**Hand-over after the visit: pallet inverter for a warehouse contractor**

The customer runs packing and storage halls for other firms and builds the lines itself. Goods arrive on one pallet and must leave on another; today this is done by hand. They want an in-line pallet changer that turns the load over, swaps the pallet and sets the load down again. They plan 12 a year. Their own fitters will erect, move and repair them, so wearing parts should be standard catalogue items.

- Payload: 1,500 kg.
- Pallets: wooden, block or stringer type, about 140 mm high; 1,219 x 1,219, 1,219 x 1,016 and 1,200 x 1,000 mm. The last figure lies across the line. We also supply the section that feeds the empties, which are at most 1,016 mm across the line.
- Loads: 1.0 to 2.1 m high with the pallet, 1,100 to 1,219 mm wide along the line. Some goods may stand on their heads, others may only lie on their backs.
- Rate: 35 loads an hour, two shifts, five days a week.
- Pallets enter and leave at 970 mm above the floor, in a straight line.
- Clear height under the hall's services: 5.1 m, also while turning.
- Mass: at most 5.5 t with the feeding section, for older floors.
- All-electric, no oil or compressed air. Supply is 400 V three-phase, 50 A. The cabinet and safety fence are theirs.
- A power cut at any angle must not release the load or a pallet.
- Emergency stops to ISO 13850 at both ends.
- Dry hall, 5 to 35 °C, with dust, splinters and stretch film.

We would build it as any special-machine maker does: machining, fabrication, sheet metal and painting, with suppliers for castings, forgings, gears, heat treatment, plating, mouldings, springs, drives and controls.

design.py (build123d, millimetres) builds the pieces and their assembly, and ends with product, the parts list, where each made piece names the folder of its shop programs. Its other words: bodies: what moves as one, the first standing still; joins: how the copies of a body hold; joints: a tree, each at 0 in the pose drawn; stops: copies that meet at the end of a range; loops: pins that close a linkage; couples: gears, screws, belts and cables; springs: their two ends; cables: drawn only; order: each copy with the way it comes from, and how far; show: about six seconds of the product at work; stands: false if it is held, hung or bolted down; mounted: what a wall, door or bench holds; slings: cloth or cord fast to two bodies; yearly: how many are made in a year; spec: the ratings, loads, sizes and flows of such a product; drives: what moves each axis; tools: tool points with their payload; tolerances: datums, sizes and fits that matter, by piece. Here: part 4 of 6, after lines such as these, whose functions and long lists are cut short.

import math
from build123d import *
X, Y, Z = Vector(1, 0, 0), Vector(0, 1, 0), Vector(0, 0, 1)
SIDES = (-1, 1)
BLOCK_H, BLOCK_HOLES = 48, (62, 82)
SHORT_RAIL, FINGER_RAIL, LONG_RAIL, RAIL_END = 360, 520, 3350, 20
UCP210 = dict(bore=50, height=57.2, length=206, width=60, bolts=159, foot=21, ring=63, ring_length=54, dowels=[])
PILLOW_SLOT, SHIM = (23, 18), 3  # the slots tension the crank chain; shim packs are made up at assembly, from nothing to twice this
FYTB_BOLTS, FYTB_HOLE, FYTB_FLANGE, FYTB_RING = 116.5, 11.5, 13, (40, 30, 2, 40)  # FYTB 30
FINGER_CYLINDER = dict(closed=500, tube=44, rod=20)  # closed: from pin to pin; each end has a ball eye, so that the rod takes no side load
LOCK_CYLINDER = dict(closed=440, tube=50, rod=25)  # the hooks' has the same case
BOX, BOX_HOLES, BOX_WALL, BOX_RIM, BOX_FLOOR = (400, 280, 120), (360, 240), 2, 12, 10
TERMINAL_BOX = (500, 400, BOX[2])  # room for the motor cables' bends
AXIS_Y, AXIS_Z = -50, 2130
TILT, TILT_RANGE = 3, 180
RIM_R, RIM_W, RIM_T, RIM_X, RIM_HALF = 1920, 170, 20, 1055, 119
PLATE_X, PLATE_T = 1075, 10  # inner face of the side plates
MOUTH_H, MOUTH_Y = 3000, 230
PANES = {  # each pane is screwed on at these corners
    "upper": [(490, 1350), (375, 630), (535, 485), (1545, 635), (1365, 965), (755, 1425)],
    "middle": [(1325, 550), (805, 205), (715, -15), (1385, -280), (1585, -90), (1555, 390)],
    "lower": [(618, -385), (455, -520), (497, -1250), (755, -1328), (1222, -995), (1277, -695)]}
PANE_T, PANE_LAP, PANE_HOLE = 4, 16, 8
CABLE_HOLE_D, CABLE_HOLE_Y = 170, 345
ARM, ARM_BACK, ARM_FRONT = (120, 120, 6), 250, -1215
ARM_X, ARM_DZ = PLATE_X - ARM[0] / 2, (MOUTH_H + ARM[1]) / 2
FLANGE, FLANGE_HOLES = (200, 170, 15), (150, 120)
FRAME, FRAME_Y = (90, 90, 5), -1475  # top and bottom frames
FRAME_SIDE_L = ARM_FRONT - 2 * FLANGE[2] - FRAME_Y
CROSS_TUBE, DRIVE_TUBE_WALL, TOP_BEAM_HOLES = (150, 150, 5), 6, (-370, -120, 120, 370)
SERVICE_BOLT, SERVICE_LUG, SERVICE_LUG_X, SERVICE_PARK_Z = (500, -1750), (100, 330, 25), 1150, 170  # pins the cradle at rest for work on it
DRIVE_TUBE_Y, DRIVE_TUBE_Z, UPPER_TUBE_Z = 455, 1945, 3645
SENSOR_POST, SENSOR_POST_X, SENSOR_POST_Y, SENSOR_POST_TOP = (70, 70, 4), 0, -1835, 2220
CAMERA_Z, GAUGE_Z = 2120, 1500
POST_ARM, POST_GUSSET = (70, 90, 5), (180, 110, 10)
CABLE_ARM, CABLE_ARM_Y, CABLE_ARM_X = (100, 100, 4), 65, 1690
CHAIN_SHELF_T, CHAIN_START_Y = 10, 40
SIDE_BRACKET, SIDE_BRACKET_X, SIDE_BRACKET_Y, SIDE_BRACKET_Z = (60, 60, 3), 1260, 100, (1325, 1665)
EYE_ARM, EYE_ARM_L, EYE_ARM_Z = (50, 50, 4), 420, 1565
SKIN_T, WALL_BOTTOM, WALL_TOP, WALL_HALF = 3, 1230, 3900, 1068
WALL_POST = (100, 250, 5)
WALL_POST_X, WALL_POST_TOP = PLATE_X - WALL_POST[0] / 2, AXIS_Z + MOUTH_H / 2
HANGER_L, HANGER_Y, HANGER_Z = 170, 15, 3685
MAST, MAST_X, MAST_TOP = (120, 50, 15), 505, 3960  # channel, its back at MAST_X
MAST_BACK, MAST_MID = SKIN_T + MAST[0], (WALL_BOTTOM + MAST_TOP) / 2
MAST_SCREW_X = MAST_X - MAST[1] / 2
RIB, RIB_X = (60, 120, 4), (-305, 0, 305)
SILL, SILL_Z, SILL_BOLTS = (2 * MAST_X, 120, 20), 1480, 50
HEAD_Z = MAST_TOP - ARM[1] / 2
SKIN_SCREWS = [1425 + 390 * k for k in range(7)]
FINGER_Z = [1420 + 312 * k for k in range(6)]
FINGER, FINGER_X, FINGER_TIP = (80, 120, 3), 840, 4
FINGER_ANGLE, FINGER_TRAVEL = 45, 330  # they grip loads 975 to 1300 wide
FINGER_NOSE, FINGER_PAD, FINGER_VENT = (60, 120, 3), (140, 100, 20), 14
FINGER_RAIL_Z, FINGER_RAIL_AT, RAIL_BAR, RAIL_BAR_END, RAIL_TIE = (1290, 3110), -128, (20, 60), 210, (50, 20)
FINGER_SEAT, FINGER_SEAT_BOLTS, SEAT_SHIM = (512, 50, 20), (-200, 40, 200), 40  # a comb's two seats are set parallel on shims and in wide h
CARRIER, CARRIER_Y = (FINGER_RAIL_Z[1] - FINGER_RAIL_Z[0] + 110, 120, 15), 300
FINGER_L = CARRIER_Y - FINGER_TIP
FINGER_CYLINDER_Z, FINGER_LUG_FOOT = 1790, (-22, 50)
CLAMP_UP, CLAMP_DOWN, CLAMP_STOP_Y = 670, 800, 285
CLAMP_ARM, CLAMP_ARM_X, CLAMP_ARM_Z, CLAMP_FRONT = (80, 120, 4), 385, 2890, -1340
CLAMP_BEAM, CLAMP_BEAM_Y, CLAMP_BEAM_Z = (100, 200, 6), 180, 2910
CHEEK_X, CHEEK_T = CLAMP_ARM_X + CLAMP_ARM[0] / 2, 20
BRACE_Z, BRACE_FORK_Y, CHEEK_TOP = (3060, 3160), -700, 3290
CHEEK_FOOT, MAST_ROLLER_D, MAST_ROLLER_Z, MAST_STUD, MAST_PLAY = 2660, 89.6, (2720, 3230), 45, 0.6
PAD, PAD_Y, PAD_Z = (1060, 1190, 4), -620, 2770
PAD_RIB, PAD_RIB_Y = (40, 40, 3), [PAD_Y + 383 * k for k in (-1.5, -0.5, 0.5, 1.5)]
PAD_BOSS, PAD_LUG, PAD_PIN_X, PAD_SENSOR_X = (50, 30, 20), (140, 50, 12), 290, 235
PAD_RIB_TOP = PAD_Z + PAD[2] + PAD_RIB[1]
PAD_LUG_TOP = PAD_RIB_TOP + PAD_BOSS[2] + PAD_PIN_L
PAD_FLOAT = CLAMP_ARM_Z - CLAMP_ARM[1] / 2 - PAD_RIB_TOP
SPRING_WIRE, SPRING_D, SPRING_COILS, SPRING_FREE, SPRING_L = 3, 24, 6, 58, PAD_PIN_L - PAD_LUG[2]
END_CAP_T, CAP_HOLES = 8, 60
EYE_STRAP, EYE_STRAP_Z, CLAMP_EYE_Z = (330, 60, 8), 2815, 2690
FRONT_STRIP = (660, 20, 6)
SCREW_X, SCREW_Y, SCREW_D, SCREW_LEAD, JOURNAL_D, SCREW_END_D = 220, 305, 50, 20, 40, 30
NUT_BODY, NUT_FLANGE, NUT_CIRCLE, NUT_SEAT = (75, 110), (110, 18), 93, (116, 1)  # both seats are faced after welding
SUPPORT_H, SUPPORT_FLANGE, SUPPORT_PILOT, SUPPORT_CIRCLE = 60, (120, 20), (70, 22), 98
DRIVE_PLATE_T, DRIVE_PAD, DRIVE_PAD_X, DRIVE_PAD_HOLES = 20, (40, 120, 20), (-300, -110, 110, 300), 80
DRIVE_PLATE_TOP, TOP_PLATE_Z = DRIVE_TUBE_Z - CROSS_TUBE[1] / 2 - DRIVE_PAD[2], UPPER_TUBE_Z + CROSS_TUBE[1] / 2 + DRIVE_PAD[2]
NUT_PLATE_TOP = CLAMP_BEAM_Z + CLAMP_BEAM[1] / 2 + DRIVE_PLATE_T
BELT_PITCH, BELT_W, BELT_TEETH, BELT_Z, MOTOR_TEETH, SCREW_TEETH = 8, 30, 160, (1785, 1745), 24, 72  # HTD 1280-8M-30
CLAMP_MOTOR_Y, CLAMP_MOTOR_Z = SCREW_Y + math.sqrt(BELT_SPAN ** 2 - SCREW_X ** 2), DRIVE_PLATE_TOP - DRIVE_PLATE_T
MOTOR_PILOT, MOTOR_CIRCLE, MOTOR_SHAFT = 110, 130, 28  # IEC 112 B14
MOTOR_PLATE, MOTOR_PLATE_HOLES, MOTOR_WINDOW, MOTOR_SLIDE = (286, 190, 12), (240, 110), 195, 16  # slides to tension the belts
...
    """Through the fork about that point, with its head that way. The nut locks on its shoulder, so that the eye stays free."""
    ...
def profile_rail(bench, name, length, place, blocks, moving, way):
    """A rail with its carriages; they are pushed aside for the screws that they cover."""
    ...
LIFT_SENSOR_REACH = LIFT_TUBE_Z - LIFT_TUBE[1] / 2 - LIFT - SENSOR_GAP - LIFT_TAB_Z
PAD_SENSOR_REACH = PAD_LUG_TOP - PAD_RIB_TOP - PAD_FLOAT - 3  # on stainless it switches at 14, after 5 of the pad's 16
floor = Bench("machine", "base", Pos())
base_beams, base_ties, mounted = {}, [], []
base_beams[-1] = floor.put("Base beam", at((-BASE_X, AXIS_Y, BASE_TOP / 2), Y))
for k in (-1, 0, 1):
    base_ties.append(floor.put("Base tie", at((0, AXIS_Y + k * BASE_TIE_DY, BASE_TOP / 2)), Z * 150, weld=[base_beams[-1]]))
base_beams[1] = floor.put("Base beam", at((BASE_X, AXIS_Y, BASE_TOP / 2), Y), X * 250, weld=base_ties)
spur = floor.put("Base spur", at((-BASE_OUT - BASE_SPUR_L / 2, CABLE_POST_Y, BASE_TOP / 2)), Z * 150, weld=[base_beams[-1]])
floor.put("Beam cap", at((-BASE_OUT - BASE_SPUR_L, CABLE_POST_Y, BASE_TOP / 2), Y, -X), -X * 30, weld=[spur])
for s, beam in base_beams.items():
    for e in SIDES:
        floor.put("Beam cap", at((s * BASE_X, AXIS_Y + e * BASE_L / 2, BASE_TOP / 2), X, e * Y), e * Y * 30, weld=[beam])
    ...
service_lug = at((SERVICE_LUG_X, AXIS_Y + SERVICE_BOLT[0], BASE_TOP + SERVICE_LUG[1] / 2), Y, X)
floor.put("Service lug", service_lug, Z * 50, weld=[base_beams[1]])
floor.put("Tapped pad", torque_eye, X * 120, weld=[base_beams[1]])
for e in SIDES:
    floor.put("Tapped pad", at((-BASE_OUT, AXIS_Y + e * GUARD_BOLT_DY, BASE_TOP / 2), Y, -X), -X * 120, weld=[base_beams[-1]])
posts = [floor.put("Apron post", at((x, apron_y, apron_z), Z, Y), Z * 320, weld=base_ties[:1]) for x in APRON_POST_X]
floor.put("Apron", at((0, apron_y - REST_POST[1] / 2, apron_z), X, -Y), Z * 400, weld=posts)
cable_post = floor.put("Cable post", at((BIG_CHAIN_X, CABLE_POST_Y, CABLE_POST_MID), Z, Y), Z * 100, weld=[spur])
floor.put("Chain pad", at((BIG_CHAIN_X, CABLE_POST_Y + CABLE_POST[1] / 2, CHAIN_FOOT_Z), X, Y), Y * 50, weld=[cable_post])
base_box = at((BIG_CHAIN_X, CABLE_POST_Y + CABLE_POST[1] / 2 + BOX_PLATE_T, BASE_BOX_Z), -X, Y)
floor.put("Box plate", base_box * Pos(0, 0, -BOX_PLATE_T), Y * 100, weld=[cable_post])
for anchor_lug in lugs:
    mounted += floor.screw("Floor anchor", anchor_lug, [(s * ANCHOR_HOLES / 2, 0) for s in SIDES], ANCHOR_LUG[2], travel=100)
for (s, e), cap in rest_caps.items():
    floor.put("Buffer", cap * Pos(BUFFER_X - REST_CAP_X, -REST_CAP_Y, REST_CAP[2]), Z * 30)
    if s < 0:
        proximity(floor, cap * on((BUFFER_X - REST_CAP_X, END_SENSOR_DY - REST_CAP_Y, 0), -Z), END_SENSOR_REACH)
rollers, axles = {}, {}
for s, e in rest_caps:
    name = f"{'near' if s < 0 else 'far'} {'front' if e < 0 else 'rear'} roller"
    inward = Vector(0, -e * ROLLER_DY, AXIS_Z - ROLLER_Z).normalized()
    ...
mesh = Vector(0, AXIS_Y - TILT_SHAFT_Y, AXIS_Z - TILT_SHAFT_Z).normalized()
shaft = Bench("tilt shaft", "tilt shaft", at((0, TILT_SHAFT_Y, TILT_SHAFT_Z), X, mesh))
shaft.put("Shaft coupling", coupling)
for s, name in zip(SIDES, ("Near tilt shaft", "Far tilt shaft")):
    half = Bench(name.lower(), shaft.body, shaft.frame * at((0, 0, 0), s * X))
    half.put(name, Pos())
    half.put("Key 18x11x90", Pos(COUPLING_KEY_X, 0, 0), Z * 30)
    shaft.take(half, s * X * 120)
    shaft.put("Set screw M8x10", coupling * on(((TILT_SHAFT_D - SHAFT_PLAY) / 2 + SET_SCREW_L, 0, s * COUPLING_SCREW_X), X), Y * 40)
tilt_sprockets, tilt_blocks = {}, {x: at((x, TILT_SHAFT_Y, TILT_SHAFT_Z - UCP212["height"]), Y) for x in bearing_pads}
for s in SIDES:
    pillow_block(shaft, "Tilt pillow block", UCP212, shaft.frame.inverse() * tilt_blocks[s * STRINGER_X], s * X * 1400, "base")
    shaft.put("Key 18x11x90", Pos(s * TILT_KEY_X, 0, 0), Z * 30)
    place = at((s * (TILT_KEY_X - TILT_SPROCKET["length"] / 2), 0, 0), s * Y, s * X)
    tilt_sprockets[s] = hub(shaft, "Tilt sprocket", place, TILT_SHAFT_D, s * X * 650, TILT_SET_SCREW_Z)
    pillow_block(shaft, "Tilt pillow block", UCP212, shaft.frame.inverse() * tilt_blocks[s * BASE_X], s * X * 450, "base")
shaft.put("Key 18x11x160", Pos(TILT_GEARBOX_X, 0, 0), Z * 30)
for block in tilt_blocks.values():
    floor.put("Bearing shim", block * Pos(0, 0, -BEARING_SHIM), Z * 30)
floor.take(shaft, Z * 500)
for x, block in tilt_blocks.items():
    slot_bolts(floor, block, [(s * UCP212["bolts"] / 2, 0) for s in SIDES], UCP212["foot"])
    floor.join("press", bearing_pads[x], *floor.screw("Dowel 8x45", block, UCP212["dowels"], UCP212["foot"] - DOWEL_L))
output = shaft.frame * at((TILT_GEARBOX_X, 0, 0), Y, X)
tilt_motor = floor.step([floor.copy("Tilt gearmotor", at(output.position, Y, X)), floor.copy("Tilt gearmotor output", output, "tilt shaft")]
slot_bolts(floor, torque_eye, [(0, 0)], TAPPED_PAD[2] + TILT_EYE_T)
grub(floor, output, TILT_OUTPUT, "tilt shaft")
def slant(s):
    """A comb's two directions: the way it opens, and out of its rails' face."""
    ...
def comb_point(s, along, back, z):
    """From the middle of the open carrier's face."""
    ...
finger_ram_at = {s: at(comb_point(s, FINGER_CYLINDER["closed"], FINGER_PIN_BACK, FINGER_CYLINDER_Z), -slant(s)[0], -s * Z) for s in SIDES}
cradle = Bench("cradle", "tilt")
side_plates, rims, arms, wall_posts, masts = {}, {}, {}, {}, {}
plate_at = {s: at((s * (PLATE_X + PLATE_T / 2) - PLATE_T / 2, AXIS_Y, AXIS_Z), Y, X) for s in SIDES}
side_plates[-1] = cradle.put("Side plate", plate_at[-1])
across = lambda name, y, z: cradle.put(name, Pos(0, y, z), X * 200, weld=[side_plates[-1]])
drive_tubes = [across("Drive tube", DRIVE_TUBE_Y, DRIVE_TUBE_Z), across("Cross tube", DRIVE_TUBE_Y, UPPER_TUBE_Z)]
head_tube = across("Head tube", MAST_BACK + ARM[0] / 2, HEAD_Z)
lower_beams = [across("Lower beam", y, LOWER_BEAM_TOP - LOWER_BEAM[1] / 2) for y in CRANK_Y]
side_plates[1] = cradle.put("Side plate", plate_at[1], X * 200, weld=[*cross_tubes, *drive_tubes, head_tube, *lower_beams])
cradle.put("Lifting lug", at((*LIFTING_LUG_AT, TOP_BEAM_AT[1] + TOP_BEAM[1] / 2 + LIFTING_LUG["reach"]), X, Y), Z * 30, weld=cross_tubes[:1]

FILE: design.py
for s, side_plate in side_plates.items():
    for e in SIDES:
        rims[s, e] = cradle.put("Rim", at((s * RIM_X, AXIS_Y, AXIS_Z), Y, e * X), s * X * 250, weld=[side_plate, *([rims[s, -1]] if e > 0 else [])])
    for e in SIDES:
        arms[s, e] = cradle.put("Cradle arm", at((s * ARM_X, (ARM_FRONT + ARM_BACK) / 2, AXIS_Z + e * ARM_DZ), Y), -Y * 1600, weld=[side_plate, *(lower_beams if e < 0 else [])])
    wall_posts[s] = cradle.put("Wall post", at((s * WALL_POST_X, SKIN_T + WALL_POST[1] / 2, WALL_POST_MID), Z, -Y), -Y * 1600, weld=[side_plate, arms[s, 1]])
    cradle.put("Corner gusset", plate_at[s] * Pos(SKIN_T - AXIS_Y, MOUTH_H / 2, 0), s * X * 50, weld=[side_plate, wall_posts[s]])
    rail_ties = [cradle.put("Rail tie", at((s * WALL_POST_X, SKIN_T + WALL_POST[1], z - s * RAIL_TIE[1] / 2), s * X, s * Z), Y * 100, -s * X * 300, REAR, weld=[wall_posts[s]]) for z in FINGER_RAIL_Z]
    rail_bars = [cradle.put("Rail bar", at(comb_point(s, RAIL_BAR_ALONG, RAIL_BAR_BACK, z), slant(s)[0], s * Z), -slant(s)[1] * 100, weld=[tie]) for z, tie in zip(FINGER_RAIL_Z, rail_ties)]
    masts[s] = cradle.put("Left mast" if s < 0 else "Right mast", at((s * MAST_X, MAST_MID_Y, MAST_MID), Z, -s * X), Z * 2900, weld=[head_tube, *rail_bars])
    for z, tube_behind in zip((DRIVE_TUBE_Z, UPPER_TUBE_Z), drive_tubes):
        cradle.put("Mast tie", at((s * MAST_SCREW_X, MAST_BACK + MAST_TIE_L / 2, z), Y), -Z * 200, weld=[masts[s], tube_behind])
    hanger_at = Vector(s * (ARM_X - (ARM[0] + FRAME[0]) / 2), HANGER_Y, HANGER_Z)
    hanger = cradle.put("Wall hanger", at(hanger_at, Z, Y), -Y * 1400, weld=[arms[s, 1]])
    for e in SIDES:
        cradle.put("Hanger cap", at(hanger_at + e * Z * HANGER_L / 2, X, e * Z), e * Z * 20, weld=[hanger])
        cradle.put("Arm flange", at((s * ARM_X, ARM_FRONT, AXIS_Z + e * ARM_DZ), X, -Y), -Y * 50, weld=[arms[s, e]])
    for y, beam in zip(CRANK_Y, lower_beams):
        pedestal = cradle.put("Pedestal", at((s * CRANK_BEARING_X, y, LOWER_BEAM_TOP + PEDESTAL[2] / 2), Y), Z * 300, weld=[beam])
        for e in SIDES:
            cradle.put("Jack lug", at((s * CRANK_BEARING_X, y + e * PEDESTAL[0] / 2, JACK_Z - JACK_HOLE), -e * X, e * Y), Z * 300, weld=[pedestal])
    cradle.put("Guide pad", at((s * (ARM_X - ARM[0] / 2), DECK_Y, GUIDE_RAIL_Z), Z, -s * X), Z * 500, weld=[arms[s, -1]])
    fork(cradle, "Cylinder lug", at(finger_ram_at[s].position, -s * Y), -s * X * 200, REAR, weld=[side_plate])
for x in DRIVE_PAD_X:
    cradle.put("Drive pad", at((x, DRIVE_TUBE_Y, DRIVE_PLATE_TOP + DRIVE_PAD[2]), X, -Z), -Z * 50, weld=drive_tubes[:1])
    cradle.put("Drive pad", Pos(x, DRIVE_TUBE_Y, TOP_PLATE_Z - DRIVE_PAD[2]), Z * 50, weld=drive_tubes[1:])
clamp_trough = at((CLAMP_CHAIN_X, DRIVE_TUBE_Y - CROSS_TUBE[0] / 2, CLAMP_TROUGH_Z), Z, -Y)
cradle.put("Clamp trough", clamp_trough, -Y * 50, weld=drive_tubes)
release_eye = at((RELEASE_X - RELEASE_GEARBOX_W / 2, DECK_Y, CRANK_Z + RELEASE_EYE[1]), Y, X)
cradle.put("Torque bridge", release_eye * Pos(0, 0, -TAPPED_PAD[2]), -Z * 200, weld=lower_beams)
lift_tab = at((LIFT_TAB_X, CRANK_Y[1] + (LOWER_BEAM[0] + LIFT_TAB[0]) / 2, LIFT_TAB_Z), Y)
cradle.put("Sensor tab", lift_tab, Z * 200, weld=lower_beams[1:])
cable_arm = cradle.put("Cable arm", at((-(PLATE_X + CABLE_ARM_X) / 2, CABLE_ARM_Y, AXIS_Z)), -X * 100, weld=[wall_posts[-1]])
cradle.put("Arm end plate", at((-CABLE_ARM_X, CABLE_ARM_Y, AXIS_Z), Y, -X), -X * 50, weld=[cable_arm])
cradle.put("Chain shelf", Pos(*CHAIN_SHELF_AT, AXIS_Z - CABLE_ARM[1] / 2 - CHAIN_SHELF_T), -Z * 50, weld=[cable_arm])
stub = cradle.put("Bracket stub", at((-PLATE_X - BRACKET_STUB_L / 2, SIDE_BRACKET_Y, SIDE_BRACKET_Z[0] + SIDE_BRACKET[1] / 2)), -X * 100, weld=[wall_posts[-1]])
post = cradle.put("Bracket post", at((-SIDE_BRACKET_X, SIDE_BRACKET_Y, sum(SIDE_BRACKET_Z) / 2), Z, -Y), -X * 100, weld=[stub])
eye_arm = at((-SIDE_BRACKET_X, SIDE_BRACKET_Y + (SIDE_BRACKET[0] + EYE_ARM_L) / 2, EYE_ARM_Z), Y, -Z)
cradle.put("Photocell arm", eye_arm, -X * 100, weld=[post])
cradle_box = at((CRADLE_BOX_X, DRIVE_TUBE_Y + CROSS_TUBE[0] / 2 + BOX_PLATE_T, CRADLE_BOX_Z), -X, Y)
cradle.put("Box plate", cradle_box * Pos(0, 0, -BOX_PLATE_T), Y * 100, weld=drive_tubes[:1])
chain_at = {s: POSE.inverse() * at((s * TILT_CHAIN_X, AXIS_Y, AXIS_Z), -mesh, X) for s in SIDES}
for s, chain in chain_at.items():
    for e, stud in zip(SIDES, CHAIN_STUDS):
        place = chain * stud * at((ANCHOR_FOOT[0] + CHAIN_ANCHOR[0] / 2, 0, ANCHOR_FOOT[1]), X, -Y)
        cradle.put("Chain anchor", place, turn(place, X) * 50, weld=[rims[s, e]])
    for angle in CHAIN_GUIDE_ANGLES:
        for k in SIDES:
            place = chain * Rot(0, 0, angle) * at((RIM_R + CHAIN_GUIDE[1] / 2, 0, k * (TILT_CHAIN_W + CHAIN_GUIDE[2] + 1) / 2), -Y)
            cradle.put("Chain guide", place, turn(place, Y) * 30, weld=[rims[s, 1 if angle > 90 + MESH_ANGLE - TILT else -1]])

cradle.put("Cable grommet", plate_at[-1] * Pos(CABLE_HOLE_Y - AXIS_Y, 0, 0), -X * 30)
tilt_chains = {}
for s, chain in chain_at.items():
    tilt_chains[s] = cradle.put("Tilt chain", chain, in_place="wound")
    for stud in CHAIN_STUDS:
        for k in range(2):
            cradle.screw("Nut M16", chain * stud, [(0, 0)], ANCHOR_FOOT[1] + CHAIN_ANCHOR[1] / 2 + k * NUT_H[16], travel=70)
    for name, corners in PANES.items():
        cradle.put(name.capitalize() + " pane", at((s * (PLATE_X - PANE_T / 2) - PANE_T / 2, AXIS_Y, AXIS_Z), Y, X), *[Y * 200] * (name != "middle"), -s * X * 150)
        for piece, under in (("Pane washer", PANE_T), ("Pane screw M6x16", PANE_T + PANE_WASHER[2])):
            cradle.step([cradle.copy(piece, on((s * (PLATE_X - under), AXIS_Y + y, AXIS_Z + z), -s * X)) for y, z in corners], -s * X * 150, REAR - Z * 1400 * (name == "middle"))

# ---- top clamp

carriage = Bench("clamp carriage", "clamp")
clamp_beam = carriage.put("Clamp beam", at((0, CLAMP_BEAM_Y, CLAMP_BEAM_Z)))
clamp_arms = {s: carriage.put("Clamp arm", at((s * CLAMP_ARM_X, (CLAMP_FRONT + CLAMP_ARM_BACK) / 2, CLAMP_ARM_Z), Y), -Y * 100, weld=[clamp_beam]) for s in SIDES}
front_tube = carriage.put("Clamp front tube", at((0, CLAMP_FRONT + CLAMP_ARM[0] / 2, CLAMP_ARM_Z)), Z * 150, weld=clamp_arms.values())
carriage.put("Front strip", at((0, CLAMP_FRONT - FRONT_STRIP[2] / 2, CLAMP_ARM_Z), X, -Y), -Y * 30, weld=[front_tube])
clamp_chain_pad = at((CLAMP_CHAIN_X, CLAMP_BEAM_Y + CLAMP_BEAM[0] / 2, CLAMP_CHAIN_Z + CLAMP_CHAIN_WAY[0] - CLAMP_CHAIN_WAY[2] + SMALL_CHAIN[2] / 2), X, Y)
carriage.put("Clamp chain pad", clamp_chain_pad, Y * 30, weld=[clamp_beam])
nut_plate = carriage.put("Nut plate", Pos(0, SCREW_Y, NUT_PLATE_TOP - DRIVE_PLATE_T), Z * 50, weld=[clamp_beam])
stop_post = carriage.put("Stop post", at((0, CLAMP_STOP_Y, STOP_POST_END + STOP_POST_L / 2), Z, Y), Y * 150, weld=[nut_plate])
stop_cap = carriage.put("Stop cap", Pos(0, CLAMP_STOP_Y, STOP_POST_END - END_CAP_T), -Z * 30, weld=[stop_post])
pad_pins = [(s, y) for s in SIDES for y in (PAD_RIB_Y[0], PAD_RIB_Y[-1])]
for s, y in pad_pins:
    carriage.put("Pad lug", at((s * PAD_LUG_X, y, PAD_LUG_TOP - PAD_LUG[2]), s * X), Z * 100, weld=[clamp_arms[s]])
for s, arm in clamp_arms.items():
    carriage.put("Arm cap", at((s * CLAMP_ARM_X, CLAMP_FRONT, CLAMP_ARM_Z), Z, -Y), -Y * 30, weld=[arm])
    cheek = carriage.put("Clamp cheek", at((s * (CHEEK_X + CHEEK_T / 2) - CHEEK_T / 2, 0, CLAMP_ARM_Z), Y, X), s * X * 50, weld=[arm, clamp_beam])
    for z in MAST_ROLLER_Z:
        carriage.put("Mast roller", on((s * (CHEEK_X + CHEEK_T), MAST_MID_Y, z), s * X), s * X * 30, weld=[cheek])
cradle.take(carriage, -Z * (CHEEK_TOP - WALL_BOTTOM + 10), -Y * 1600)
joint(cradle, "clamp", "slide", "tilt", (0, SCREW_Y, NUT_PLATE_TOP), Z, [-CLAMP_DOWN, CLAMP_UP])

below_plate = at((0, 0, DRIVE_PLATE_TOP - DRIVE_PLATE_T), -X, -Z)
cradle.put("Drive plate", Pos(0, SCREW_Y, DRIVE_PLATE_TOP - DRIVE_PLATE_T), -Z * 200, REAR)
cradle.screw("Plate washer", below_plate, DRIVE_BOLTS_AT, travel=200, then=[REAR])
cradle.screw("Bolt M12x40", below_plate, DRIVE_BOLTS_AT, PLATE_WASHER[2], travel=200, then=[REAR])
buffers, screws = [cradle.put("Buffer", Pos(0, CLAMP_STOP_Y, DRIVE_PLATE_TOP), Z * 450, REAR)], {}
for s in SIDES:
    name, foot = f"{'near' if s < 0 else 'far'} screw", Pos(s * SCREW_X, SCREW_Y, DRIVE_PLATE_TOP)
    cradle.step([cradle.copy("Screw support", foot), cradle.copy("Screw support ring", foot, name)], Z * 450, REAR)
    cradle.screw("Screw M10x35", foot, ring_of(SUPPORT_CIRCLE, 4), SUPPORT_FLANGE[1], travel=450, then=[REAR])
    nut_at = Pos(s * SCREW_X, SCREW_Y, NUT_PLATE_TOP - NUT_SEAT[1])
    screws[name] = s, *cradle.step([cradle.copy("Ball screw", foot * Pos(0, 0, SUPPORT_H), name), cradle.copy("Ball nut", nut_at, "clamp")], Z * 2400)
    cradle.put("Screw lock nut", foot * Pos(0, 0, SUPPORT_H + LOCK_NUT_TOP), -Z * 160, body=name)
    cradle.step([cradle.copy("Screw M10x35", nut_at * Pos(*p, NUT_FLANGE[1]), "clamp") for p in ring_of(NUT_CIRCLE, 6)], Z * 40)
    joint(cradle, name, "hinge", "tilt", foot.position, Z)
cradle.put("Top plate", Pos(0, SCREW_Y, TOP_PLATE_Z), Z * 400)
cradle.screw("Plate washer", Pos(), DRIVE_BOLTS_AT, TOP_PLATE_Z + DRIVE_PLATE_T, travel=30)
cradle.screw("Bolt M12x40", Pos(), DRIVE_BOLTS_AT, TOP_PLATE_Z + DRIVE_PLATE_T + PLATE_WASHER[2])
buffers.append(cradle.put("Buffer", on((0, CLAMP_STOP_Y, TOP_PLATE_Z), -Z), -Z * 300, REAR))
STOPS = [{"joint": "clamp", "at": end, "between": pair} for end, pair in ((-CLAMP_DOWN, [stop_cap, buffers[0]]), (CLAMP_UP, [nut_plate, buffers[1]]))]
for name, (s, screw, _) in screws.items():
    head = Pos(s * SCREW_X, SCREW_Y, TOP_PLATE_Z + DRIVE_PLATE_T)
    _, ring = cradle.step([cradle.copy("Floating support", head), cradle.copy("Floating support ring", head, name)], Z * 300)
    cradle.join("press", ring, screw)
    cradle.screw("Screw M10x35", head, ring_of(SUPPORT_CIRCLE, 4), SUPPORT_FLANGE[1])
motor_at = Vector(0, CLAMP_MOTOR_Y, CLAMP_MOTOR_Z)
motor_plate = at(motor_at, -X, -Z)
cradle.put("Motor plate", motor_plate, -Z * 100)
cradle.screw("Screw M10x30", motor_plate, grid(*MOTOR_PLATE_HOLES), MOTOR_PLATE[2])
clamp_motor = cradle.step([cradle.copy("Clamp motor", Pos(motor_at)), cradle.copy("Clamp motor shaft", at(motor_at, -Z, Y), "clamp motor")], Z * 200)
cradle.screw("Screw M8x25", motor_plate, ring_of(MOTOR_CIRCLE, 4), MOTOR_PLATE[2])
joint(cradle, "clamp motor", "hinge", "tilt", motor_at, Z)
cradle.put("Key 8x7x80", at((0, CLAMP_MOTOR_Y + (MOTOR_SHAFT - SCREW_END_D) / 2, CLAMP_KEY_Z), Z, Y), Y * 30, body="clamp motor")
motor_pulley = hub(cradle, "Motor pulley", at((0, CLAMP_MOTOR_Y, sum(BELT_Z) / 2), -X, -Z), MOTOR_SHAFT, -Z * 130, (MOTOR_PULLEY_W + PULLEY_HUB_L) / 2, "clamp motor")
for (name, (s, screw, nut)), z in zip(screws.items(), BELT_Z):
    cradle.put("Key 8x7x80", at((s * SCREW_X, SCREW_Y, CLAMP_KEY_Z), Z, Y), Y * 30, body=name)
    wheel = hub(cradle, "Screw pulley", at((s * SCREW_X, SCREW_Y, z), -X, -Z), SCREW_END_D, -Z * 130, (PULLEY_W + PULLEY_HUB_L) / 2, name)
    belt = cradle.put("Clamp belt", at((0, CLAMP_MOTOR_Y, z), (s * SCREW_X, SCREW_Y - CLAMP_MOTOR_Y, 0)), in_place="wound")
    COUPLES.append({"follows": name, "drive": "clamp", "ratio": -360 / SCREW_LEAD, "between": [screw, nut], "unit": True})
    COUPLES.append({"follows": "clamp motor", "drive": name, "between": [motor_pulley, wheel], "belt": belt})
drive("clamp", clamp_motor, 21000, 28000, 250)  # full force up to 160 mm/s; the inverter runs the empty approach at 78 Hz
CLAMP_CHAIN_START = (clamp_trough * Pos(CLAMP_CHAIN_Z - CLAMP_TROUGH_Z, 0, CLAMP_TROUGH[3] + SMALL_CHAIN[1] / 2)).position
chain_holes = [(k * CHAIN_BOLTS / 2, 0) for k in SIDES]
clamp_chain = cradle.put("Clamp cable chain", at(CLAMP_CHAIN_START, Z, X), in_place="threaded")
cradle.screw("Screw M8x20", clamp_trough, CLAMP_TROUGH_HOLES, CLAMP_TROUGH[3] + CHAIN_FLOOR, travel=50, then=[-Z * 300, FRONT])
cradle.screw("Nut M8", clamp_trough * Rot(180, 0, 0), CLAMP_TROUGH_HOLES, travel=30)
cradle.step([carriage.copy("Screw M8x16", clamp_chain_pad * Pos(*p, CLAMP_CHAIN_PAD[2] + CHAIN_FLOOR)) for p in chain_holes], Y * 30)

# ---- side fingers

for s in SIDES:
    name, (opens, out) = f"{'near' if s < 0 else 'far'} fingers", slant(s)
    for z in FINGER_RAIL_Z:
        guide = Bench(f"finger rail {len(PLACES.get('Finger rail', [])) + 1}", "tilt", POSE * at(comb_point(s, FINGER_RAIL_AT, CARRIER[2] + BLOCK_H, z), opens, out))
        guide.put("Finger rail seat", Pos(0, 0, -FINGER_SEAT[2]))
        profile_rail(guide, "Finger rail", FINGER_RAIL, Pos(), [-FINGER_RAIL_AT], name, Z * 60)
        behind, bolts = at(comb_point(s, FINGER_RAIL_AT, RAIL_BAR_FACE, z), opens, -out), [(x, 0) for x in FINGER_SEAT_BOLTS]
        cradle.step([cradle.copy("Seat shim", behind * Pos(*p, -SHIM)) for p in bolts], -Y * 600)
        cradle.take(guide, -Y * 600)
        cradle.screw("Plate washer", behind, bolts, RAIL_BAR[0], travel=45, then=[REAR])
        cradle.screw("Bolt M12x40", behind, bolts, RAIL_BAR[0] + PLATE_WASHER[2], then=[REAR])
    comb, face = Bench(name, name), at(comb_point(s, 0, CARRIER[2], CARRIER_Z), Z, out)
    carrier = comb.put("Finger carrier", face)
    rod_pin = comb_point(s, 0, FINGER_PIN_BACK, FINGER_CYLINDER_Z)
    fork(comb, "Finger lug", at(rod_pin, opens, -s * Z), Y * 50, weld=[carrier])
    fingers = [comb.put("Finger", at((s * FINGER_X, FINGER_TIP + FINGER_L / 2, z), -Y, s * Z), -Y * 50, weld=[carrier]) for z in FINGER_Z]
    nose_x, nose_y = FINGER_X - (FINGER[0] + FINGER_NOSE[0]) / 2, FINGER_TIP + FINGER_PAD[0] / 2
    noses = [comb.put("Finger nose", at((s * nose_x, nose_y, z), Y), -s * X * 30, weld=[finger]) for z, finger in zip(FINGER_Z, fingers)]
    for z, finger, nose in zip(FINGER_Z, fingers, noses):
        comb.put("Finger cap", at((s * (FINGER_X - FINGER_NOSE[0] / 2), FINGER_TIP, z), X, -Y), -Y * 20, weld=[finger, nose])
    for z, nose in zip(FINGER_Z, noses):
        comb.join("glue", comb.put("Finger pad", at((s * (nose_x - FINGER_NOSE[0] / 2), nose_y, z), Y, -s * X), -s * X * 30), nose)
    cradle.take(comb, -Y * 1900)
    cradle.step([comb.copy("Screw M10x30", face * Pos(*p, CARRIER[2])) for z in FINGER_RAIL_Z for p in grid(*BLOCK_HOLES[::-1], z - CARRIER_Z)], out * 40)
    ram = cylinder(cradle, "Electric cylinder", FINGER_CYLINDER, finger_ram_at[s], 0, name, -out * 250, REAR)
    cylinder_pin(cradle, finger_ram_at[s].position, -Z, -s * X * 200, REAR)
    cylinder_pin(cradle, rod_pin, -Z, REAR, body=name)
    joint(cradle, name, "slide", "tilt", face.position, -opens, [0, FINGER_TRAVEL])
    drive(name, ram, 1000, 1500, 100)

# ---- wall

sill = at((0, MAST_BACK, SILL_Z), X, Y)
cradle.put("Wall sill", sill, Y * 150)
cradle.screw("Bolt M12x35", sill, grid(2 * SILL_BOLT_X, SILL_BOLTS), SILL[2])
wall_face = at((0, 0, 0), X, -Y)
for x in RIB_X:
    cradle.put("Wall rib", at((x, MAST_MID_Y, MAST_MID), Z, -Y), Z * 2900)
    cradle.screw("Thread lock screw M6x12", wall_face, [(x, z) for z in (SILL_Z, HEAD_Z)], RIB[2] - MAST_BACK, travel=160, then=[Z * 300, FRONT])
skin = at((0, SKIN_T, WALL_BOTTOM), X, -Y)
cradle.put("Middle skin", skin, Z * 2900)
cradle.screw("Skin screw M4x10", wall_face, [(x, z) for x in RIB_X for z in SKIN_SCREWS])
for s, name in zip(SIDES, ("Left skin", "Right skin")):
    cradle.put(name, skin, -Y * 100, -Z * 120, -Y * 1400)
    cradle.screw("Skin screw M4x10", wall_face, [(s * x, z) for x, z in SIDE_SKIN_SCREWS])

# ---- clamp pad: TIG welded

pad = Bench("clamp pad", "pad")
sheet = pad.put("Clamp pad", Pos(0, PAD_Y, PAD_Z))
pad_ribs = {y: pad.put("Pad rib", Pos(0, y, PAD_RIB_TOP - PAD_RIB[1] / 2), Z * 60, weld=[sheet]) for y in PAD_RIB_Y}
for s, y in pad_pins:
    pad.put("Pad boss", Pos(s * PAD_PIN_X, y, PAD_RIB_TOP + PAD_BOSS[2] / 2), Z * 30, weld=[pad_ribs[y]])
cradle.take(pad, -Z * 300)
for s, y in pad_pins:
    seat = Vector(s * PAD_PIN_X, y, PAD_RIB_TOP + PAD_BOSS[2])
    spring = cradle.put("Pad spring", Pos(seat), -Y * 60, body="pad")
    cradle.put("Pad pin", Pos(s * PAD_PIN_X, y, PAD_LUG_TOP), Z * 90, body="pad")
    SPRINGS.append({"copy": spring, "from": ["pad", cradle.point(seat)], "to": ["clamp", cradle.point(seat + Z * SPRING_L)]})
proximity(cradle, Pos(-PAD_SENSOR_X, PAD_RIB_Y[0], PAD_LUG_TOP), PAD_SENSOR_REACH, "clamp")
joint(cradle, "pad", "slide", "clamp", (0, PAD_Y, PAD_Z), Z, [0, PAD_FLOAT])
cradle.body = "clamp"
for s in SIDES:
    strap = at((s * CLAMP_ARM_X, CLAMP_FRONT - END_CAP_T, EYE_STRAP_Z), Z, -Y)
    cradle.put("Photocell strap", strap, -Y * 30)
    cradle.screw("Screw M8x16", strap, [(CLAMP_ARM_Z - EYE_STRAP_Z + e * CAP_HOLES / 2, 0) for e in SIDES], EYE_STRAP[2])
    sensor(cradle, "Photocell", at((s * CLAMP_ARM_X, CLAMP_FRONT - END_CAP_T, CLAMP_EYE_Z), Z, Y))
cradle.body = "tilt"

# ---- release: two crank shafts under the lift frame

crank_sprockets = []
for name, piece, y in zip(("front crank", "release"), ("Front crank shaft", "Rear crank shaft"), CRANK_Y):
    crank = Bench(name + " shaft", name, POSE * at((0, y, CRANK_Z), X, -Z))
    crank_shaft = crank.put(piece, Pos())
    if name == "release":
        crank.put("Key 14x9x180", Pos(RELEASE_X, 0, 0), Z * 30)
        output = at((RELEASE_X, 0, 0), Y, X)
        release_motor = crank.step([crank.copy("Release gearmotor", at(output.position, -Y, X), "tilt"), crank.copy("Release gearmotor output", output)], -X * 800)
        grub(crank, output, RELEASE_OUTPUT)
    crank.put("Key 14x9x40", Pos(CRANK_KEYS[2][0], 0, 0), Z * 30)
    crank_sprockets.append(crank.put("Crank sprocket", at((CRANK_SPROCKET_X, 0, 0), Y, X), X * 250))
    crank.join("clamp", crank_sprockets[-1], crank_shaft)
    for s, (key_x, _) in zip(SIDES, CRANK_KEYS):
        pillow_block(crank, "Crank pillow block", UCP210, at((s * CRANK_BEARING_X, 0, UCP210["height"]), -s * Y, -Z), s * X * 150, "tilt")
        crank.put("Key 14x9x40", Pos(key_x, 0, 0), Z * 30)
        crank.join("press", crank.put("Crank", at((s * CRANK_X, 0, 0), s * Y, s * X), s * X * 60), crank_shaft)
    cradle.take(crank, Z * 400, -Y * 1400)
    for s in SIDES:
        slot_bolts(cradle, at((s * CRANK_BEARING_X, y, CRANK_Z - UCP210["height"]), Y), [(e * UCP210["bolts"] / 2, 0) for e in SIDES], UCP210["foot"])
        for e in SIDES:
            jack = on((s * CRANK_BEARING_X, y, JACK_Z), e * Y)
            cradle.screw("Nut M12", jack, [(0, 0)], PEDESTAL[0] / 2 + JACK_LUG[2], travel=20, then=[Z * 300, FRONT])
            cradle.screw("Bolt M12x40", jack, [(0, 0)], UCP210["length"] / 2 + JACK_L, then=[Z * 300, FRONT])
    joint(cradle, name, "hinge", "tilt", (0, y, CRANK_Z), X, [0, 180] if name == "release" else None)
cradle.screw("Bolt M16x45", release_eye, [(0, 0)], TILT_EYE_T)
crank_chain = cradle.put("Crank chain", at((CRANK_SPROCKET_X, DECK_Y, CRANK_Z), Y, X), in_place="wound")
COUPLES.append({"follows": "front crank", "drive": "release", "between": crank_sprockets, "belt": crank_chain})
drive("release", release_motor, 1500, 2300, 145)
proximity(cradle, lift_tab * on((LIFT_TAB_HOLE, 0, 0), -Z), LIFT_SENSOR_REACH)
for s in SIDES:
    profile_rail(cradle, "Short rail", SHORT_RAIL, at((s * (YOKE_X + YOKE_T + SHIM + BLOCK_H), DECK_Y, GUIDE_RAIL_Z), Z, -s * X), [GUIDE_BLOCK_Z - GUIDE_RAIL_Z], "lift", Z * 500)

lift = Bench("lift frame", "lift")
yoke_at = {s: at((s * BLOCK_X - YOKE_T / 2, DECK_Y, YOKE_MID), Y, X) for s in SIDES}
yokes = {-1: lift.put("Yoke", yoke_at[-1])}

lift_tubes = [lift.put("Lift tube", Pos(0, DECK_Y + e * LIFT_TUBE_DY, LIFT_TUBE_Z), X * 100, weld=[yokes[-1]]) for e in SIDES]
yokes[1] = lift.put("Yoke", yoke_at[1], X * 100, weld=lift_tubes)
carriage_pads = [(s, Pos(s * BLOCK_X, DECK_Y + e * SHUTTLE_DY, YOKE_Z[1])) for s in SIDES for e in SIDES]
for s, place in carriage_pads:
    lift.put("Carriage pad", place, Z * 50, weld=[yokes[s]])
for s, e in [(s, e) for s in SIDES for e in SIDES]:
    middle = Vector(s * (YOKE_X + YOKE_T + BUFFER_PLATE[2] / 2), DECK_Y + e * (SHUTTLE_DY - SHUTTLE_BUFFER_DY + BUFFER_STUD[0]), BUFFER_PLATE_Z)
    lift.put("Buffer plate", at(middle, -e * Y, -e * X) * Pos(0, 0, -BUFFER_PLATE[2] / 2), s * X * 50, weld=[yokes[s]])
    lift.put("Buffer", on((s * (YOKE_X + YOKE_T + BUFFER_PLATE[2]), DECK_Y + e * (SHUTTLE_DY - SHUTTLE_BUFFER_DY), SHUTTLE_BUFFER_Z), s * X), s * X * 30)
lift.put("Servo plate", at((0, SERVO_FACE_Y, SERVO_PLATE_Z), X, -Y), Z * 50, weld=lift_tubes[1:])
tray_arms = [lift.put("Tray arm", at((x, DECK_Y - LIFT_TUBE_DY + (LIFT_TUBE[0] - TRAY_ARM_L) / 2, LIFT_TUBE_TOP + OUTRIGGER[1] / 2), Y), Z * 60, weld=lift_tubes[:1]) for x in TRAY_ARM_X]
tray = lift.put("Chain tray", Pos(TRAY_X, TRAY_Y, TRAY_Z), Z * 50, weld=tray_arms)
lift.put("Tray tail", Pos(TRAY_X - (TRAY[0] + TRAY_TAIL_L) / 2, TRAY_Y + TRAY[1] / 2 - TRAY[3], TRAY_Z), -X * 30, weld=[tray])
servo_at = at((0, SERVO_FACE_Y, PINION_Z), X, Y)
servo = lift.step([lift.copy("Shuttle servo", servo_at), lift.copy("Shuttle servo shaft", at(servo_at.position, -Y), "pinion")], Y * 150)
lift.screw("Screw M8x25", servo_at, grid(SERVO_HOLES, SERVO_HOLES), SERVO_FLANGE_T)
lift.put("Key 8x7x40", at((0, SERVO_FACE_Y - SERVO_SHAFT_L + PINION_KEY_AT, PINION_Z), Y), Z * 30, body="pinion")
pinion = hub(lift, "Pinion", at((0, RACK_Y - RACK_BAR / 2, PINION_Z), -X, Y), PINION_BORE, -Y * 80, PINION_SET_SCREW_Z, "pinion")
cradle.take(lift, Z * 250, -Y * 1700)
for s in SIDES:
    cradle.put("Carriage shim", at((s * (YOKE_X + YOKE_T), DECK_Y, GUIDE_BLOCK_Z), Z, s * X), Z * 150, body="lift")
    cradle.step([lift.copy("Screw M10x40", on((s * YOKE_X, DECK_Y + y, GUIDE_BLOCK_Z + z), -s * X)) for y, z in grid(*BLOCK_HOLES[::-1])], -s * X * 45)
    for name, y in zip(("front crank", "release"), CRANK_Y):
        cradle.put("Track roller", on((s * (CRANK_X + CRANK_T), y, CRANK_Z + LIFT / 2), s * X), s * X * 60, body=name)
joint(cradle, "lift", "slide", "tilt", (0, DECK_Y, GUIDE_BLOCK_Z), Z, [-LIFT, 0])
LOOPS.append({"between": ["lift", "release"], "type": "slot", "at": cradle.point(BLOCK_X, CRANK_Y[1], CRANK_Z + LIFT / 2), "axis": cradle.way(X), "along": cradle.way(Y)})
joint(cradle, "pinion", "hinge", "lift", servo_at.position, Y)
sensor(cradle, "Tilt encoder", at((TILT_ENCODER_X, DRIVE_TUBE_Y + CROSS_TUBE[0] / 2, DRIVE_TUBE_Z), X, Y))
sensor(cradle, "Photocell", at((-SIDE_BRACKET_X, SIDE_BRACKET_Y - SIDE_BRACKET[1] / 2, EYE_ARM_Z), Z, -Y))  # looks across the load's lane
junction_box(cradle, cradle_box, (*BOX_MODULES, "Cylinder driver", "Ethernet switch"))

# ---- the cradle is craned onto its rollers

floor.take(cradle, mesh * 2500)
joint(floor, "tilt", "hinge", "base", (0, AXIS_Y, AXIS_Z), -X, [-TILT, TILT_RANGE - TILT])
joint(floor, "tilt shaft", "hinge", "base", (0, TILT_SHAFT_Y, TILT_SHAFT_Z), -X)
COUPLES += [{"follows": "tilt shaft", "drive": "tilt", "ratio": -TILT_CHAIN_R / TILT_PITCH_R, "between": [tilt_sprockets[s], tilt_chains[s]]} for s in SIDES]
COUPLES += [{"follows": name, "drive": "tilt", "between": [roller, rims[s, -1]], "friction": True} for name, (s, roller) in rollers.items()]
drive("tilt", tilt_motor, 27000, 54000, 22)
for (s, e), place in axles.items():
    keeper = Bench(f"keeper {len(PLACES.get('Keeper plate', [])) + 1}", "base", place)
    keeper.put("Keeper boss", at((0, KEEPER_REACH, -KEEPER_BOSS[1] / 2), -Z, Y), -Z * 30, weld=[keeper.put("Keeper plate", Pos())])
    keeper.put("Track roller", on((0, KEEPER_REACH, -KEEPER_BOSS[1]), -Z), -Z * 50)
    floor.take(keeper, s * X * 150)
    floor.screw("Bolt M12x30", place, KEEPER_BOLTS, KEEPER_T)
    floor.screw("Screw M10x30", place, [(k * AXLE_BOLTS / 2, 0) for k in SIDES], KEEPER_T)
floor.screw("Bolt M24x110", service_lug, [(0, SERVICE_PARK_Z - service_lug.position.Z)], SERVICE_LUG[2])
guard = at((-BASE_OUT - TAPPED_PAD[2], AXIS_Y, GUARD_TOP), -Y, -X)
floor.put("Side guard", guard, Z * 60, -X * 300)
floor.screw("Bolt M16x20", guard, GUARD_HOLES, GUARD[3])


# ---- chain conveyors

MOTOR_PLUGS = {}


def fence(deck, place, y, plate_behind):
    """place: on the wall's plane, level with the floor; the fence's face stands at y."""
    way = turn(place, Y) * 50
    shelf = deck.put("Fence shelf", place * Pos(0, 0, FENCE_Z - FENCE[2]), way, weld=[plate_behind])
    deck.put("Pallet fence", place * Pos(0, y, FENCE_Z + FENCE[1] / 2), Z * 50, weld=[shelf])
    return shelf


def pallet_photocell(deck, place, side, shelf):
    deck.put("Photocell tab", place * at((side * SEAT_EYE_X, SEAT_EYE_Y + EYE_TAB[2], FENCE_Z + EYE_TAB[0] / 2), Z, -Y), Z * 50, weld=[shelf])
    return place * at((side * SEAT_EYE_X, SEAT_EYE_Y, SEAT_EYE_Z), Z, -Y)


def conveyor(name, body, frame, size, outer, inner, more_welds):
    """Three strands on three cross bars, with both shafts and the worm gearmotor; more_welds adds what only this one has,"""
    deck = Bench(name, body, frame)
    bars = deck.step([deck.copy("Cross bar", at((x, 0, STRAND_BOTTOM - CROSS_BAR[2] / 2), Y)) for x in CROSS_BAR_X])
    plates = {}
    for y in STRAND_Y:
        for e in SIDES:
            piece, t = (outer, OUTER_PLATE_T) if e * y > 0 else (inner, INNER_PLATE_T)
            plates[y, e] = deck.put(piece, at((0, y + e * (STRAND_GAP + t) / 2 + t / 2, STRAND_MID), X, -Y), Z * 150, weld=bars)
        track = deck.put("Chain track", Pos(0, y, ROLLER_RAIL_TOP - ROLLER_RAIL[2] - TRACK[2] / 2), Z * 50, weld=[plates[y, e] for e in SIDES])
        deck.put("Roller rail", Pos(0, y, ROLLER_RAIL_TOP - ROLLER_RAIL[2] / 2), Z * 30, weld=[track])
    photocells = more_welds(deck, bars, plates)
    wheels = {}
    for e, part, piece in ((-1, name + " idler", "Conveyor idler shaft"), (1, name, "Conveyor drive shaft")):
        axle = Bench(part + " shaft", part, frame * at((e * CONVEYOR_HALF, 0, CONVEYOR_SHAFT_Z), Y))
        axle.put(piece, Pos())
        for y in sorted(STRAND_Y, key=abs):
            if e > 0:
                axle.put("Key 8x7x25", Pos(y + SPROCKET_KEY_DX, 0, 0), Z * 20)
            wheels[e, y] = hub(axle, "Conveyor sprocket", at((y, 0, 0), Y, X), CONVEYOR_SHAFT_D, X * (-250 if y < 0 else 600), CONVEYOR_HUB[1] - 6)
        deck.take(axle, Z * 200)
        for k in SIDES:
            face = at((e * CONVEYOR_HALF, k * STRAND_OUT, CONVEYOR_SHAFT_Z), X, k * Y)
            ring = face * Rot(0, 0, -90 * k)
            deck.step([deck.copy("Flange bearing", face), deck.copy("Flange bearing ring", ring, part)], k * Y * 200)
            grub(deck, ring, FYTB_RING, part)
            bolts = [(j * FYTB_BOLTS / 2, 0) for j in SIDES]
            deck.screw("Screw M10x25" if e > 0 else "Screw M10x35", face, bolts, FYTB_FLANGE)
            if e < 0:
                deck.screw("Nut M10", face * Rot(180, 0, 0), bolts, OUTER_PLATE_T, travel=10.4, then=[-Z * 200])
        joint(deck, part, "hinge", body, (e * CONVEYOR_HALF, 0, CONVEYOR_SHAFT_Z), Y)
    chains = [deck.put("Conveyor chain", at((0, y, CONVEYOR_SHAFT_Z), X, -Y), in_place="wound") for y in STRAND_Y]
    worm = at((CONVEYOR_HALF, -STRAND_OUT - WORM_OUT, CONVEYOR_SHAFT_Z), X, -Y)
    deck.put("Key 8x7x70", at(worm.position, Y), Z * 20, body=name)
    _, *motor = deck.step([deck.copy(f"Worm gearbox {size}", worm), deck.copy(f"Worm motor {size}", worm), deck.copy(f"Worm output {size}", worm, name)], -Y * 150)
    grub(deck, worm, WORM_OUTPUT, name)
    deck.screw("Screw M10x90", worm, [WORM_EYE], WORM_BOSS - WORM_OUT, travel=160)
    for place in photocells:
        sensor(deck, "Photocell", place)
    MOTOR_PLUGS[name] = (frame * worm * Pos(-1.65 * size - 0.35 * WORM_SIZES[size][1], -size, 0.75 * WORM_SIZES[size][0] - 12)).position
    COUPLES.extend({"follows": name + " idler", "drive": name, "between": [wheels[-1, y], wheels[1, y]], "belt": chain} for y, chain in zip(STRAND_Y, chains))
    drive(name, motor, *{63: (150, 260), 90: (225, 400)}[size], 210, brake=False)
    return deck, chains, plates


def bolt_down(bench, deck):
    place = bench.frame.inverse() * deck.frame
    bench.screw("Screw M10x35", place, [(x, e * DECK_BOLT_DY) for x in CROSS_BAR_X for e in SIDES], STRAND_BOTTOM)


def deck_lugs(bench, beam, xs, y, top):
    for x in xs:
        bench.put("Deck lug", Pos(x, y, top - DECK_LUG[2]), Z * 40, weld=[beam])


# ---- shuttle

OVERRUN_SENSORS = {k: Vector(SHUTTLE_X + k * (SHUTTLE_L / 2 + END_STOP_T), DECK_Y - SHUTTLE_DY + OVERRUN_SENSOR_DY, SHUTTLE_BUFFER_Z) for k in SIDES}
OVERRUN_REACH = END_STOP_T + BUFFER_GAP + BUFFER_H - OVERRUN_GAP

shuttle = Bench("shuttle", "shuttle")
seats, trough = {}, at(SMALL_CHAIN_END + Vector(-TROUGH_L / 2, 0, TROUGH_TOP - SMALL_CHAIN_END.Z), X, -Z)
for e, name in zip(SIDES, ("front girder", "rear girder")):
    girder, y = Bench(name, "shuttle"), DECK_Y + e * SHUTTLE_DY
    beam = girder.put("Shuttle beam", Pos(SHUTTLE_X, y, SHUTTLE_BEAM_Z))
    deck_lugs(girder, beam, [SHUTTLE_X + x for x in DECK_BOLT_X], DECK_Y + e * DECK_BOLT_DY, SHUTTLE_BEAM_Z + SHUTTLE_BEAM[1] / 2)
    for k in SIDES:
        girder.put("Rail strip", at((SHUTTLE_X + k * RAIL_STRIP[0] / 2, y, RAIL_SEAT_Z + RAIL_STRIP[2] / 2), k * X, -Z), -Z * 30, weld=[beam])
        girder.put("End stop", at((SHUTTLE_X + k * (SHUTTLE_L + END_STOP_T) / 2, y, END_STOP_Z[0]), -e * Y, -e * X) * Pos(0, 0, -END_STOP_T / 2), k * X * 30, weld=[beam])
    if e < 0:
        shuttle_box = at((SHUTTLE_BOX_X, SHUTTLE_BOX_Y, SHUTTLE_BOX_Z), X, -Y)
        box_arms = [girder.put("Box arm", at((SHUTTLE_BOX_X + k * BOX[0] / 4, SHUTTLE_FRONT - BOX_ARM_L / 2, OUTRIGGER_Z), Y), -Y * 50, weld=[beam]) for k in SIDES]
        girder.put("Box plate", shuttle_box * Pos(0, 0, -BOX_PLATE_T), -Y * 30, weld=box_arms)
        for k, point in OVERRUN_SENSORS.items():
            proximity(girder, on(point, k * X), OVERRUN_REACH)
    else:
        girder.put("Rack strip", at((RACK_X, RACK_Y - (RACK_BAR + RACK_STRIP[2]) / 2, RACK_Z - MODULE + RACK_BAR / 2), X, Y), Y * 30, weld=[beam])
        rack = girder.put("Rack", Pos(RACK_X, RACK_Y, RACK_Z), Y * 50)
        rack_face = at((RACK_X, RACK_Y + RACK_BAR / 2, RACK_Z + RACK_BOLT_Z), X, Y)
        girder.screw("Rack washer", rack_face, [(x, 0) for x in RACK_BOLTS], travel=20)
        girder.screw("Screw M8x40", rack_face, [(x, 0) for x in RACK_BOLTS], RACK_WASHER[2])
    profile_rail(girder, "Long rail", LONG_RAIL, at((SHUTTLE_X, y, RAIL_SEAT_Z), X, -Z), [k * BLOCK_X - SHUTTLE_X for k in SIDES], "lift", -Z * 80)
    shuttle.take(girder, *[Z * 200] * (e > 0))

for s, name in zip(SIDES, ("near", "far")):
    frame, seat = Pos(SHUTTLE_X + s * CONVEYOR_DX, DECK_Y, DECK_Z) * Rot(0, 0, 90 - 90 * s), SHUTTLE_X + s * SEAT_PITCH / 2
    in_deck = frame.inverse() * Pos(seat, 0, 0)

    def seat_welds(deck, bars, plates):
        for e in SIDES:
            web = at((s * (WEB_DX + DECK_WEB[2] / 2) + DECK_WEB[2] / 2, DECK_Y + e * STRAND_Y[2] / 2, DECK_Z + STRAND_BOTTOM + DECK_WEB[1] / 2), -Y, -X)
            web = deck.put("Deck web", in_deck * web, Z * 200, weld=[bars[1], plates[0, s * e], plates[s * e * STRAND_Y[2], -s * e]])
            anchor = deck.put("Anchor pad", in_deck * at((s * (WEB_DX - ANCHOR_PAD[0] / 2), DECK_Y + e * ANCHOR_PAD_DY, ANCHOR_PAD_Z), X, e * Y), Z * 200, weld=[web, plates[0, s * e]])
            fork(deck, "Cylinder lug", in_deck * at((0, DECK_Y + e * REAR_PIN_DY, LOCK_Z), Z, e * X), Z * 200, weld=[anchor])
        shelf = fence(deck, in_deck, FENCE_Y, plates[s * STRAND_Y[2], s])
        if s < 0:
            arms = [deck.put("Rail arm", frame.inverse() * at((x, DECK_Y - STRAND_OUT - RAIL_ARM_L / 2, TROUGH_TOP + RAIL_ARM[1] / 2), Y), Y * 50, weld=[plates[STRAND_Y[2], 1]]) for x in TROUGH_ARM_X]
            deck.put("Shuttle side rail", frame.inverse() * trough, -Z * 50, weld=arms)
        return [pallet_photocell(deck, in_deck, k, shelf) for k in SIDES]

    deck, chains, plates = conveyor(name + " conveyor", "shuttle", POSE * frame, 63, "Outer strand plate", "Inner strand plate", seat_welds)
    seats[seat] = s, chains, name
    deck_side = Bench(deck.name, "shuttle")
    deck_side.steps = deck.steps
    lock, hook = Bench(name + " lock", name + " lock"), Bench(name + " hook", name + " hook")
    rams = {}
    for bench, kind, e, dx, out in ((lock, "Lock", -1, LOCK_DX, LOCK_SHUT), (hook, "Hook", 1, HOOK_DX, HOOK_SHUT)):
        for y, strand in ((STRAND_OUT, s * e * STRAND_Y[2]), (ANCHOR_PAD_DY, 0)):
            for k in SIDES:
                deck.join("press", deck_side.put(kind + " bush", on((seat + k * dx, DECK_Y + e * y, LOCK_Z), e * Y), e * Y * 30), plates[strand, s * e])
        rear_pin, (inward, down) = Vector(seat, DECK_Y + e * REAR_PIN_DY, LOCK_Z), polar(160, CYLINDER_SWING)
        swing = {"at": shuttle.point(seat, DECK_Y + e * (STRAND_OUT - OUTER_PLATE_T / 2), LOCK_Z), "axis": shuttle.way(e * X), "angle": CYLINDER_SWING}
        rams[kind] = cylinder(deck_side, kind + " cylinder", LOCK_CYLINDER, at(rear_pin, e * Y, -e * X), out, bench.body, Vector(0, -e * inward, -down), -Z * 300, turn=swing)
        cylinder_pin(deck_side, rear_pin, s * X, Z * 200)

    bar = lock.put("Lock bar", Pos(seat, LOCK_Y - LOCK_BAR[1] / 2, LOCK_BAR_Z))
    lock_face = at((seat, LOCK_ROD_Y, LOCK_Z), X, -Y)
    fork(lock, "Pull bracket", at((seat, LOCK_PIN_Y, LOCK_Z), Y, X), -Z * 30, weld=[bar])
    for k in SIDES:
        lock.put("Lock bracket", lock_face * Pos(k * LOCK_DX, 0), -Z * 30, weld=[bar])
        jaw = lock.put("Lock jaw", at((seat + k * LOCK_JAW_X, LOCK_Y, LOCK_JAW_Z), X, -Y), Z * 50, weld=[bar])
        lock.put("Lock tongue", Pos(seat + k * LOCK_TONGUE_X, LOCK_Y, LOCK_TONGUE_Z), Y * 50, weld=[jaw])
    lock.screw("Spike", at((seat, LOCK_Y, SPIKE_Z), X, Y), [(k * LOCK_JAW_X + j * SPIKE_DX, 0) for k in SIDES for j in SIDES], travel=20)
    for k in SIDES:
        lock.put("Lock rod", at((seat + k * LOCK_DX, LOCK_ROD_Y + LOCK_ROD[1] / 2, LOCK_Z), -Y), Y * 50)
        lock.screw("Lock washer", lock_face, [(k * LOCK_DX, 0)], LOCK_BRACKET_T, travel=20)
        lock.screw("Fine bolt M20x60", lock_face, [(k * LOCK_DX, 0)], LOCK_BRACKET_T + LOCK_WASHER[2])
    deck_side.take(lock, -Y * 800)
    cylinder_pin(deck_side, (seat, LOCK_PIN_Y, LOCK_Z), X, -Y * 200, body=lock.body)

    bar = hook.put("Hook bar", Pos(seat, FENCE_Y + HOOK_BAR[1] / 2, HOOK_BAR_Z))
    hook_face = at((seat, HOOK_BACK, LOCK_Z), -X, Y)
    fork(hook, "Hook pull bracket", at((seat, HOOK_PIN_Y, LOCK_Z), Y, X), Y * 150, weld=[bar])
    for k in SIDES:
        hook.put("Hook bracket", hook_face * Pos(k * HOOK_DX, 0), Y * 30, weld=[bar])
        hook.put("Lock tongue", at((seat + k * LOCK_TONGUE_X, FENCE_Y, LOCK_TONGUE_Z), -X), -Y * 50, weld=[bar])
    hook.screw("Spike", at((seat, FENCE_Y, HOOK_BAR_Z), X, -Y), [(k * (LOCK_JAW_X - SPIKE_DX), 0) for k in SIDES], travel=20)
    for k in SIDES:
        hook.put("Hook rod", at((seat + k * HOOK_DX, HOOK_BACK - HOOK_ROD[1] / 2, LOCK_Z), Y), -Y * 50)
        hook.screw("Bolt M16x45", hook_face, [(-k * HOOK_DX, 0)], HOOK_BRACKET_T)
    deck_side.take(hook, Y * 650)
    cylinder_pin(deck_side, (seat, HOOK_PIN_Y, LOCK_Z), X, Y * 200, body=hook.body)

    shuttle.take(deck, Z * 300)
    bolt_down(shuttle, deck)
    joint(shuttle, lock.body, "slide", "shuttle", (seat, LOCK_Y, LOCK_Z), -Y, [-LOCK_SHUT, LOCK_OPEN])
    joint(shuttle, hook.body, "slide", "shuttle", (seat, FENCE_Y, LOCK_Z), Y, [-HOOK_SHUT, HOOK_OPEN])
    drive(lock.body, rams["Lock"], 8000, 10000, 30)
    drive(hook.body, rams["Hook"], 4000, 5000, 40)
junction_box(shuttle, shuttle_box, (*BOX_MODULES, "Cylinder driver", "Cylinder driver"))

site = Bench("site", "tilt")
site.steps = floor.steps
site.take(shuttle, Z * 60, -Y * 1700)
for _, place in carriage_pads:
    site.step([lift.copy("Screw M10x35", place * on(p, -Z)) for p in grid(*BLOCK_HOLES)], -Z * 40)
joint(site, "shuttle", "slide", "lift", (0, DECK_Y, RAIL_SEAT_Z), X, [0, SEAT_PITCH])
COUPLES.append({"follows": "pinion", "drive": "shuttle", "ratio": 360 / (math.pi * MODULE * PINION_TEETH), "between": [pinion, rack]})
drive("shuttle", servo, 1800, 5400, 600)

# ---- top and bottom frames

for e, name in zip(SIDES, ("bottom frame", "top frame")):
    hoop, z = Bench(name, "tilt"), AXIS_Z + e * ARM_DZ
    bar = hoop.put("Frame bar", at((0, FRAME_Y, z), X, -Z))
    for s in SIDES:
        side = hoop.put("Frame side", at((s * ARM_X, FRAME_Y + FRAME_SIDE_L / 2, z), -Y, s * Z), Y * 100, weld=[bar])
        hoop.put("Frame flange", at((s * ARM_X, ARM_FRONT - FLANGE[2], z), X, -Y), Y * 30, weld=[side])
    if e < 0:
        post_face = SENSOR_POST_Y + SENSOR_POST[1] / 2
        arm = hoop.put("Post arm", at((SENSOR_POST_X, post_face + POST_ARM_L / 2, z), Y), -Y * 50, weld=[bar])
        post = hoop.put("Sensor post", at((SENSOR_POST_X, SENSOR_POST_Y, SENSOR_POST_MID), Z, Y), -Y * 50, weld=[arm])
        hoop.put("Post cap", Pos(SENSOR_POST_X, SENSOR_POST_Y, SENSOR_POST_TOP), Z * 20, weld=[post])
        hoop.put("Post gusset", at((SENSOR_POST_X - POST_GUSSET[2] / 2, post_face, z + FRAME[1] / 2), Y, X), X * 60, weld=[arm, post])
        sensor(hoop, "Camera", at((SENSOR_POST_X, post_face, CAMERA_Z), Z, Y))
        sensor(hoop, "Distance sensor", at((SENSOR_POST_X, post_face, GAUGE_Z), Z, Y))
    site.take(hoop, -Y * 500)
    for s in SIDES:
        site.screw("Bolt M12x30", at((s * ARM_X, ARM_FRONT, z), X, -Y), grid(*FLANGE_HOLES), 2 * FLANGE[2])

# ---- cable chains and terminal box

site.body = "base"  # the wide chain hangs in a loop between its post and the cradle's arm, and follows the arm round the tilt axis
big_chain = site.step([site.copy(name, at(BIG_CHAIN_START, Y, X)) for name in ("Tilt cable chain", "Tilt cable chain pins")], in_place="threaded")
site.body = "tilt"
site.screw("Screw M8x16", Pos(BIG_CHAIN_START + Vector(0, BIG_CHAIN[2] / 2, 0)), chain_holes, CHAIN_FLOOR - BIG_CHAIN[1] / 2, travel=80)
floor.screw("Screw M8x16", at((BIG_CHAIN_X, BIG_CHAIN_END.Y, CHAIN_FOOT_Z), X, Y), chain_holes, CHAIN_FLOOR - BIG_CHAIN[1] / 2, travel=80)
site.body = "lift"
small_chain = site.step([site.copy(name, at(SMALL_CHAIN_START, -X, Y)) for name in ("Shuttle cable chain", "Shuttle cable chain pins")], in_place="threaded")
site.screw("Screw M8x16", at((SMALL_CHAIN_FOOT_X, TRAY_Y, TRAY_Z), Y), chain_holes, TRAY[3] + CHAIN_FLOOR, travel=40)
site.screw("Nut M8", at((SMALL_CHAIN_FOOT_X, TRAY_Y, TRAY_Z), Y, -Z), chain_holes, travel=30)
site.body = "shuttle"
site.screw("Screw M8x16", trough, TROUGH_HOLES, TROUGH[3] + CHAIN_FLOOR, travel=40)
site.screw("Nut M8", trough * Rot(180, 0, 0), TROUGH_HOLES, travel=30)
junction_box(floor, base_box, BOX_MODULES, TERMINAL_BOX, ("Terminal box", "Terminal box gasket", "Terminal box lid"), INLETS)


# ---- posts on the floor: like the line's feet, theirs are packed level when they are anchored

def floor_post(name, piece, foot, length, cap, sole):
    stand = Bench(name, "base", foot)
    post = stand.put(piece, at((0, 0, LINE_FOOT[2] + length / 2), Z, -Y))
    mounted.append(stand.put(sole, Pos(), -Z * 30, weld=[post]))
    stand.put(cap, Pos(0, 0, LINE_FOOT[2] + length), Z * 30, weld=[post])
    floor.take(stand, X * math.copysign(300, foot.position.X))
    mounted.extend(floor.screw("Floor anchor", foot, [(0, LINE_ANCHOR_DY)], LINE_FOOT[2], travel=50))


for k, point in enumerate(grid(2 * LANDING_X, 2 * SHUTTLE_DY, 0, DECK_Y), 1):
    foot = Pos(*point, 0)
    floor_post(f"landing post {k}", "Landing post", foot, LANDING_POST_L, "Landing cap", "Landing foot")
    floor.put("Nut M16", foot * Pos(0, 0, LANDING_Z - LANDING_BOLT_OUT), Z * 30)
    floor.put("Bolt M16x45", foot * Pos(0, 0, LANDING_Z - 10), Z * 50)
stations = [at((x, y - SENSOR_POST[1] / 2, BUTTON_Z), Z, -Y) for x, y in BUTTON_POSTS]
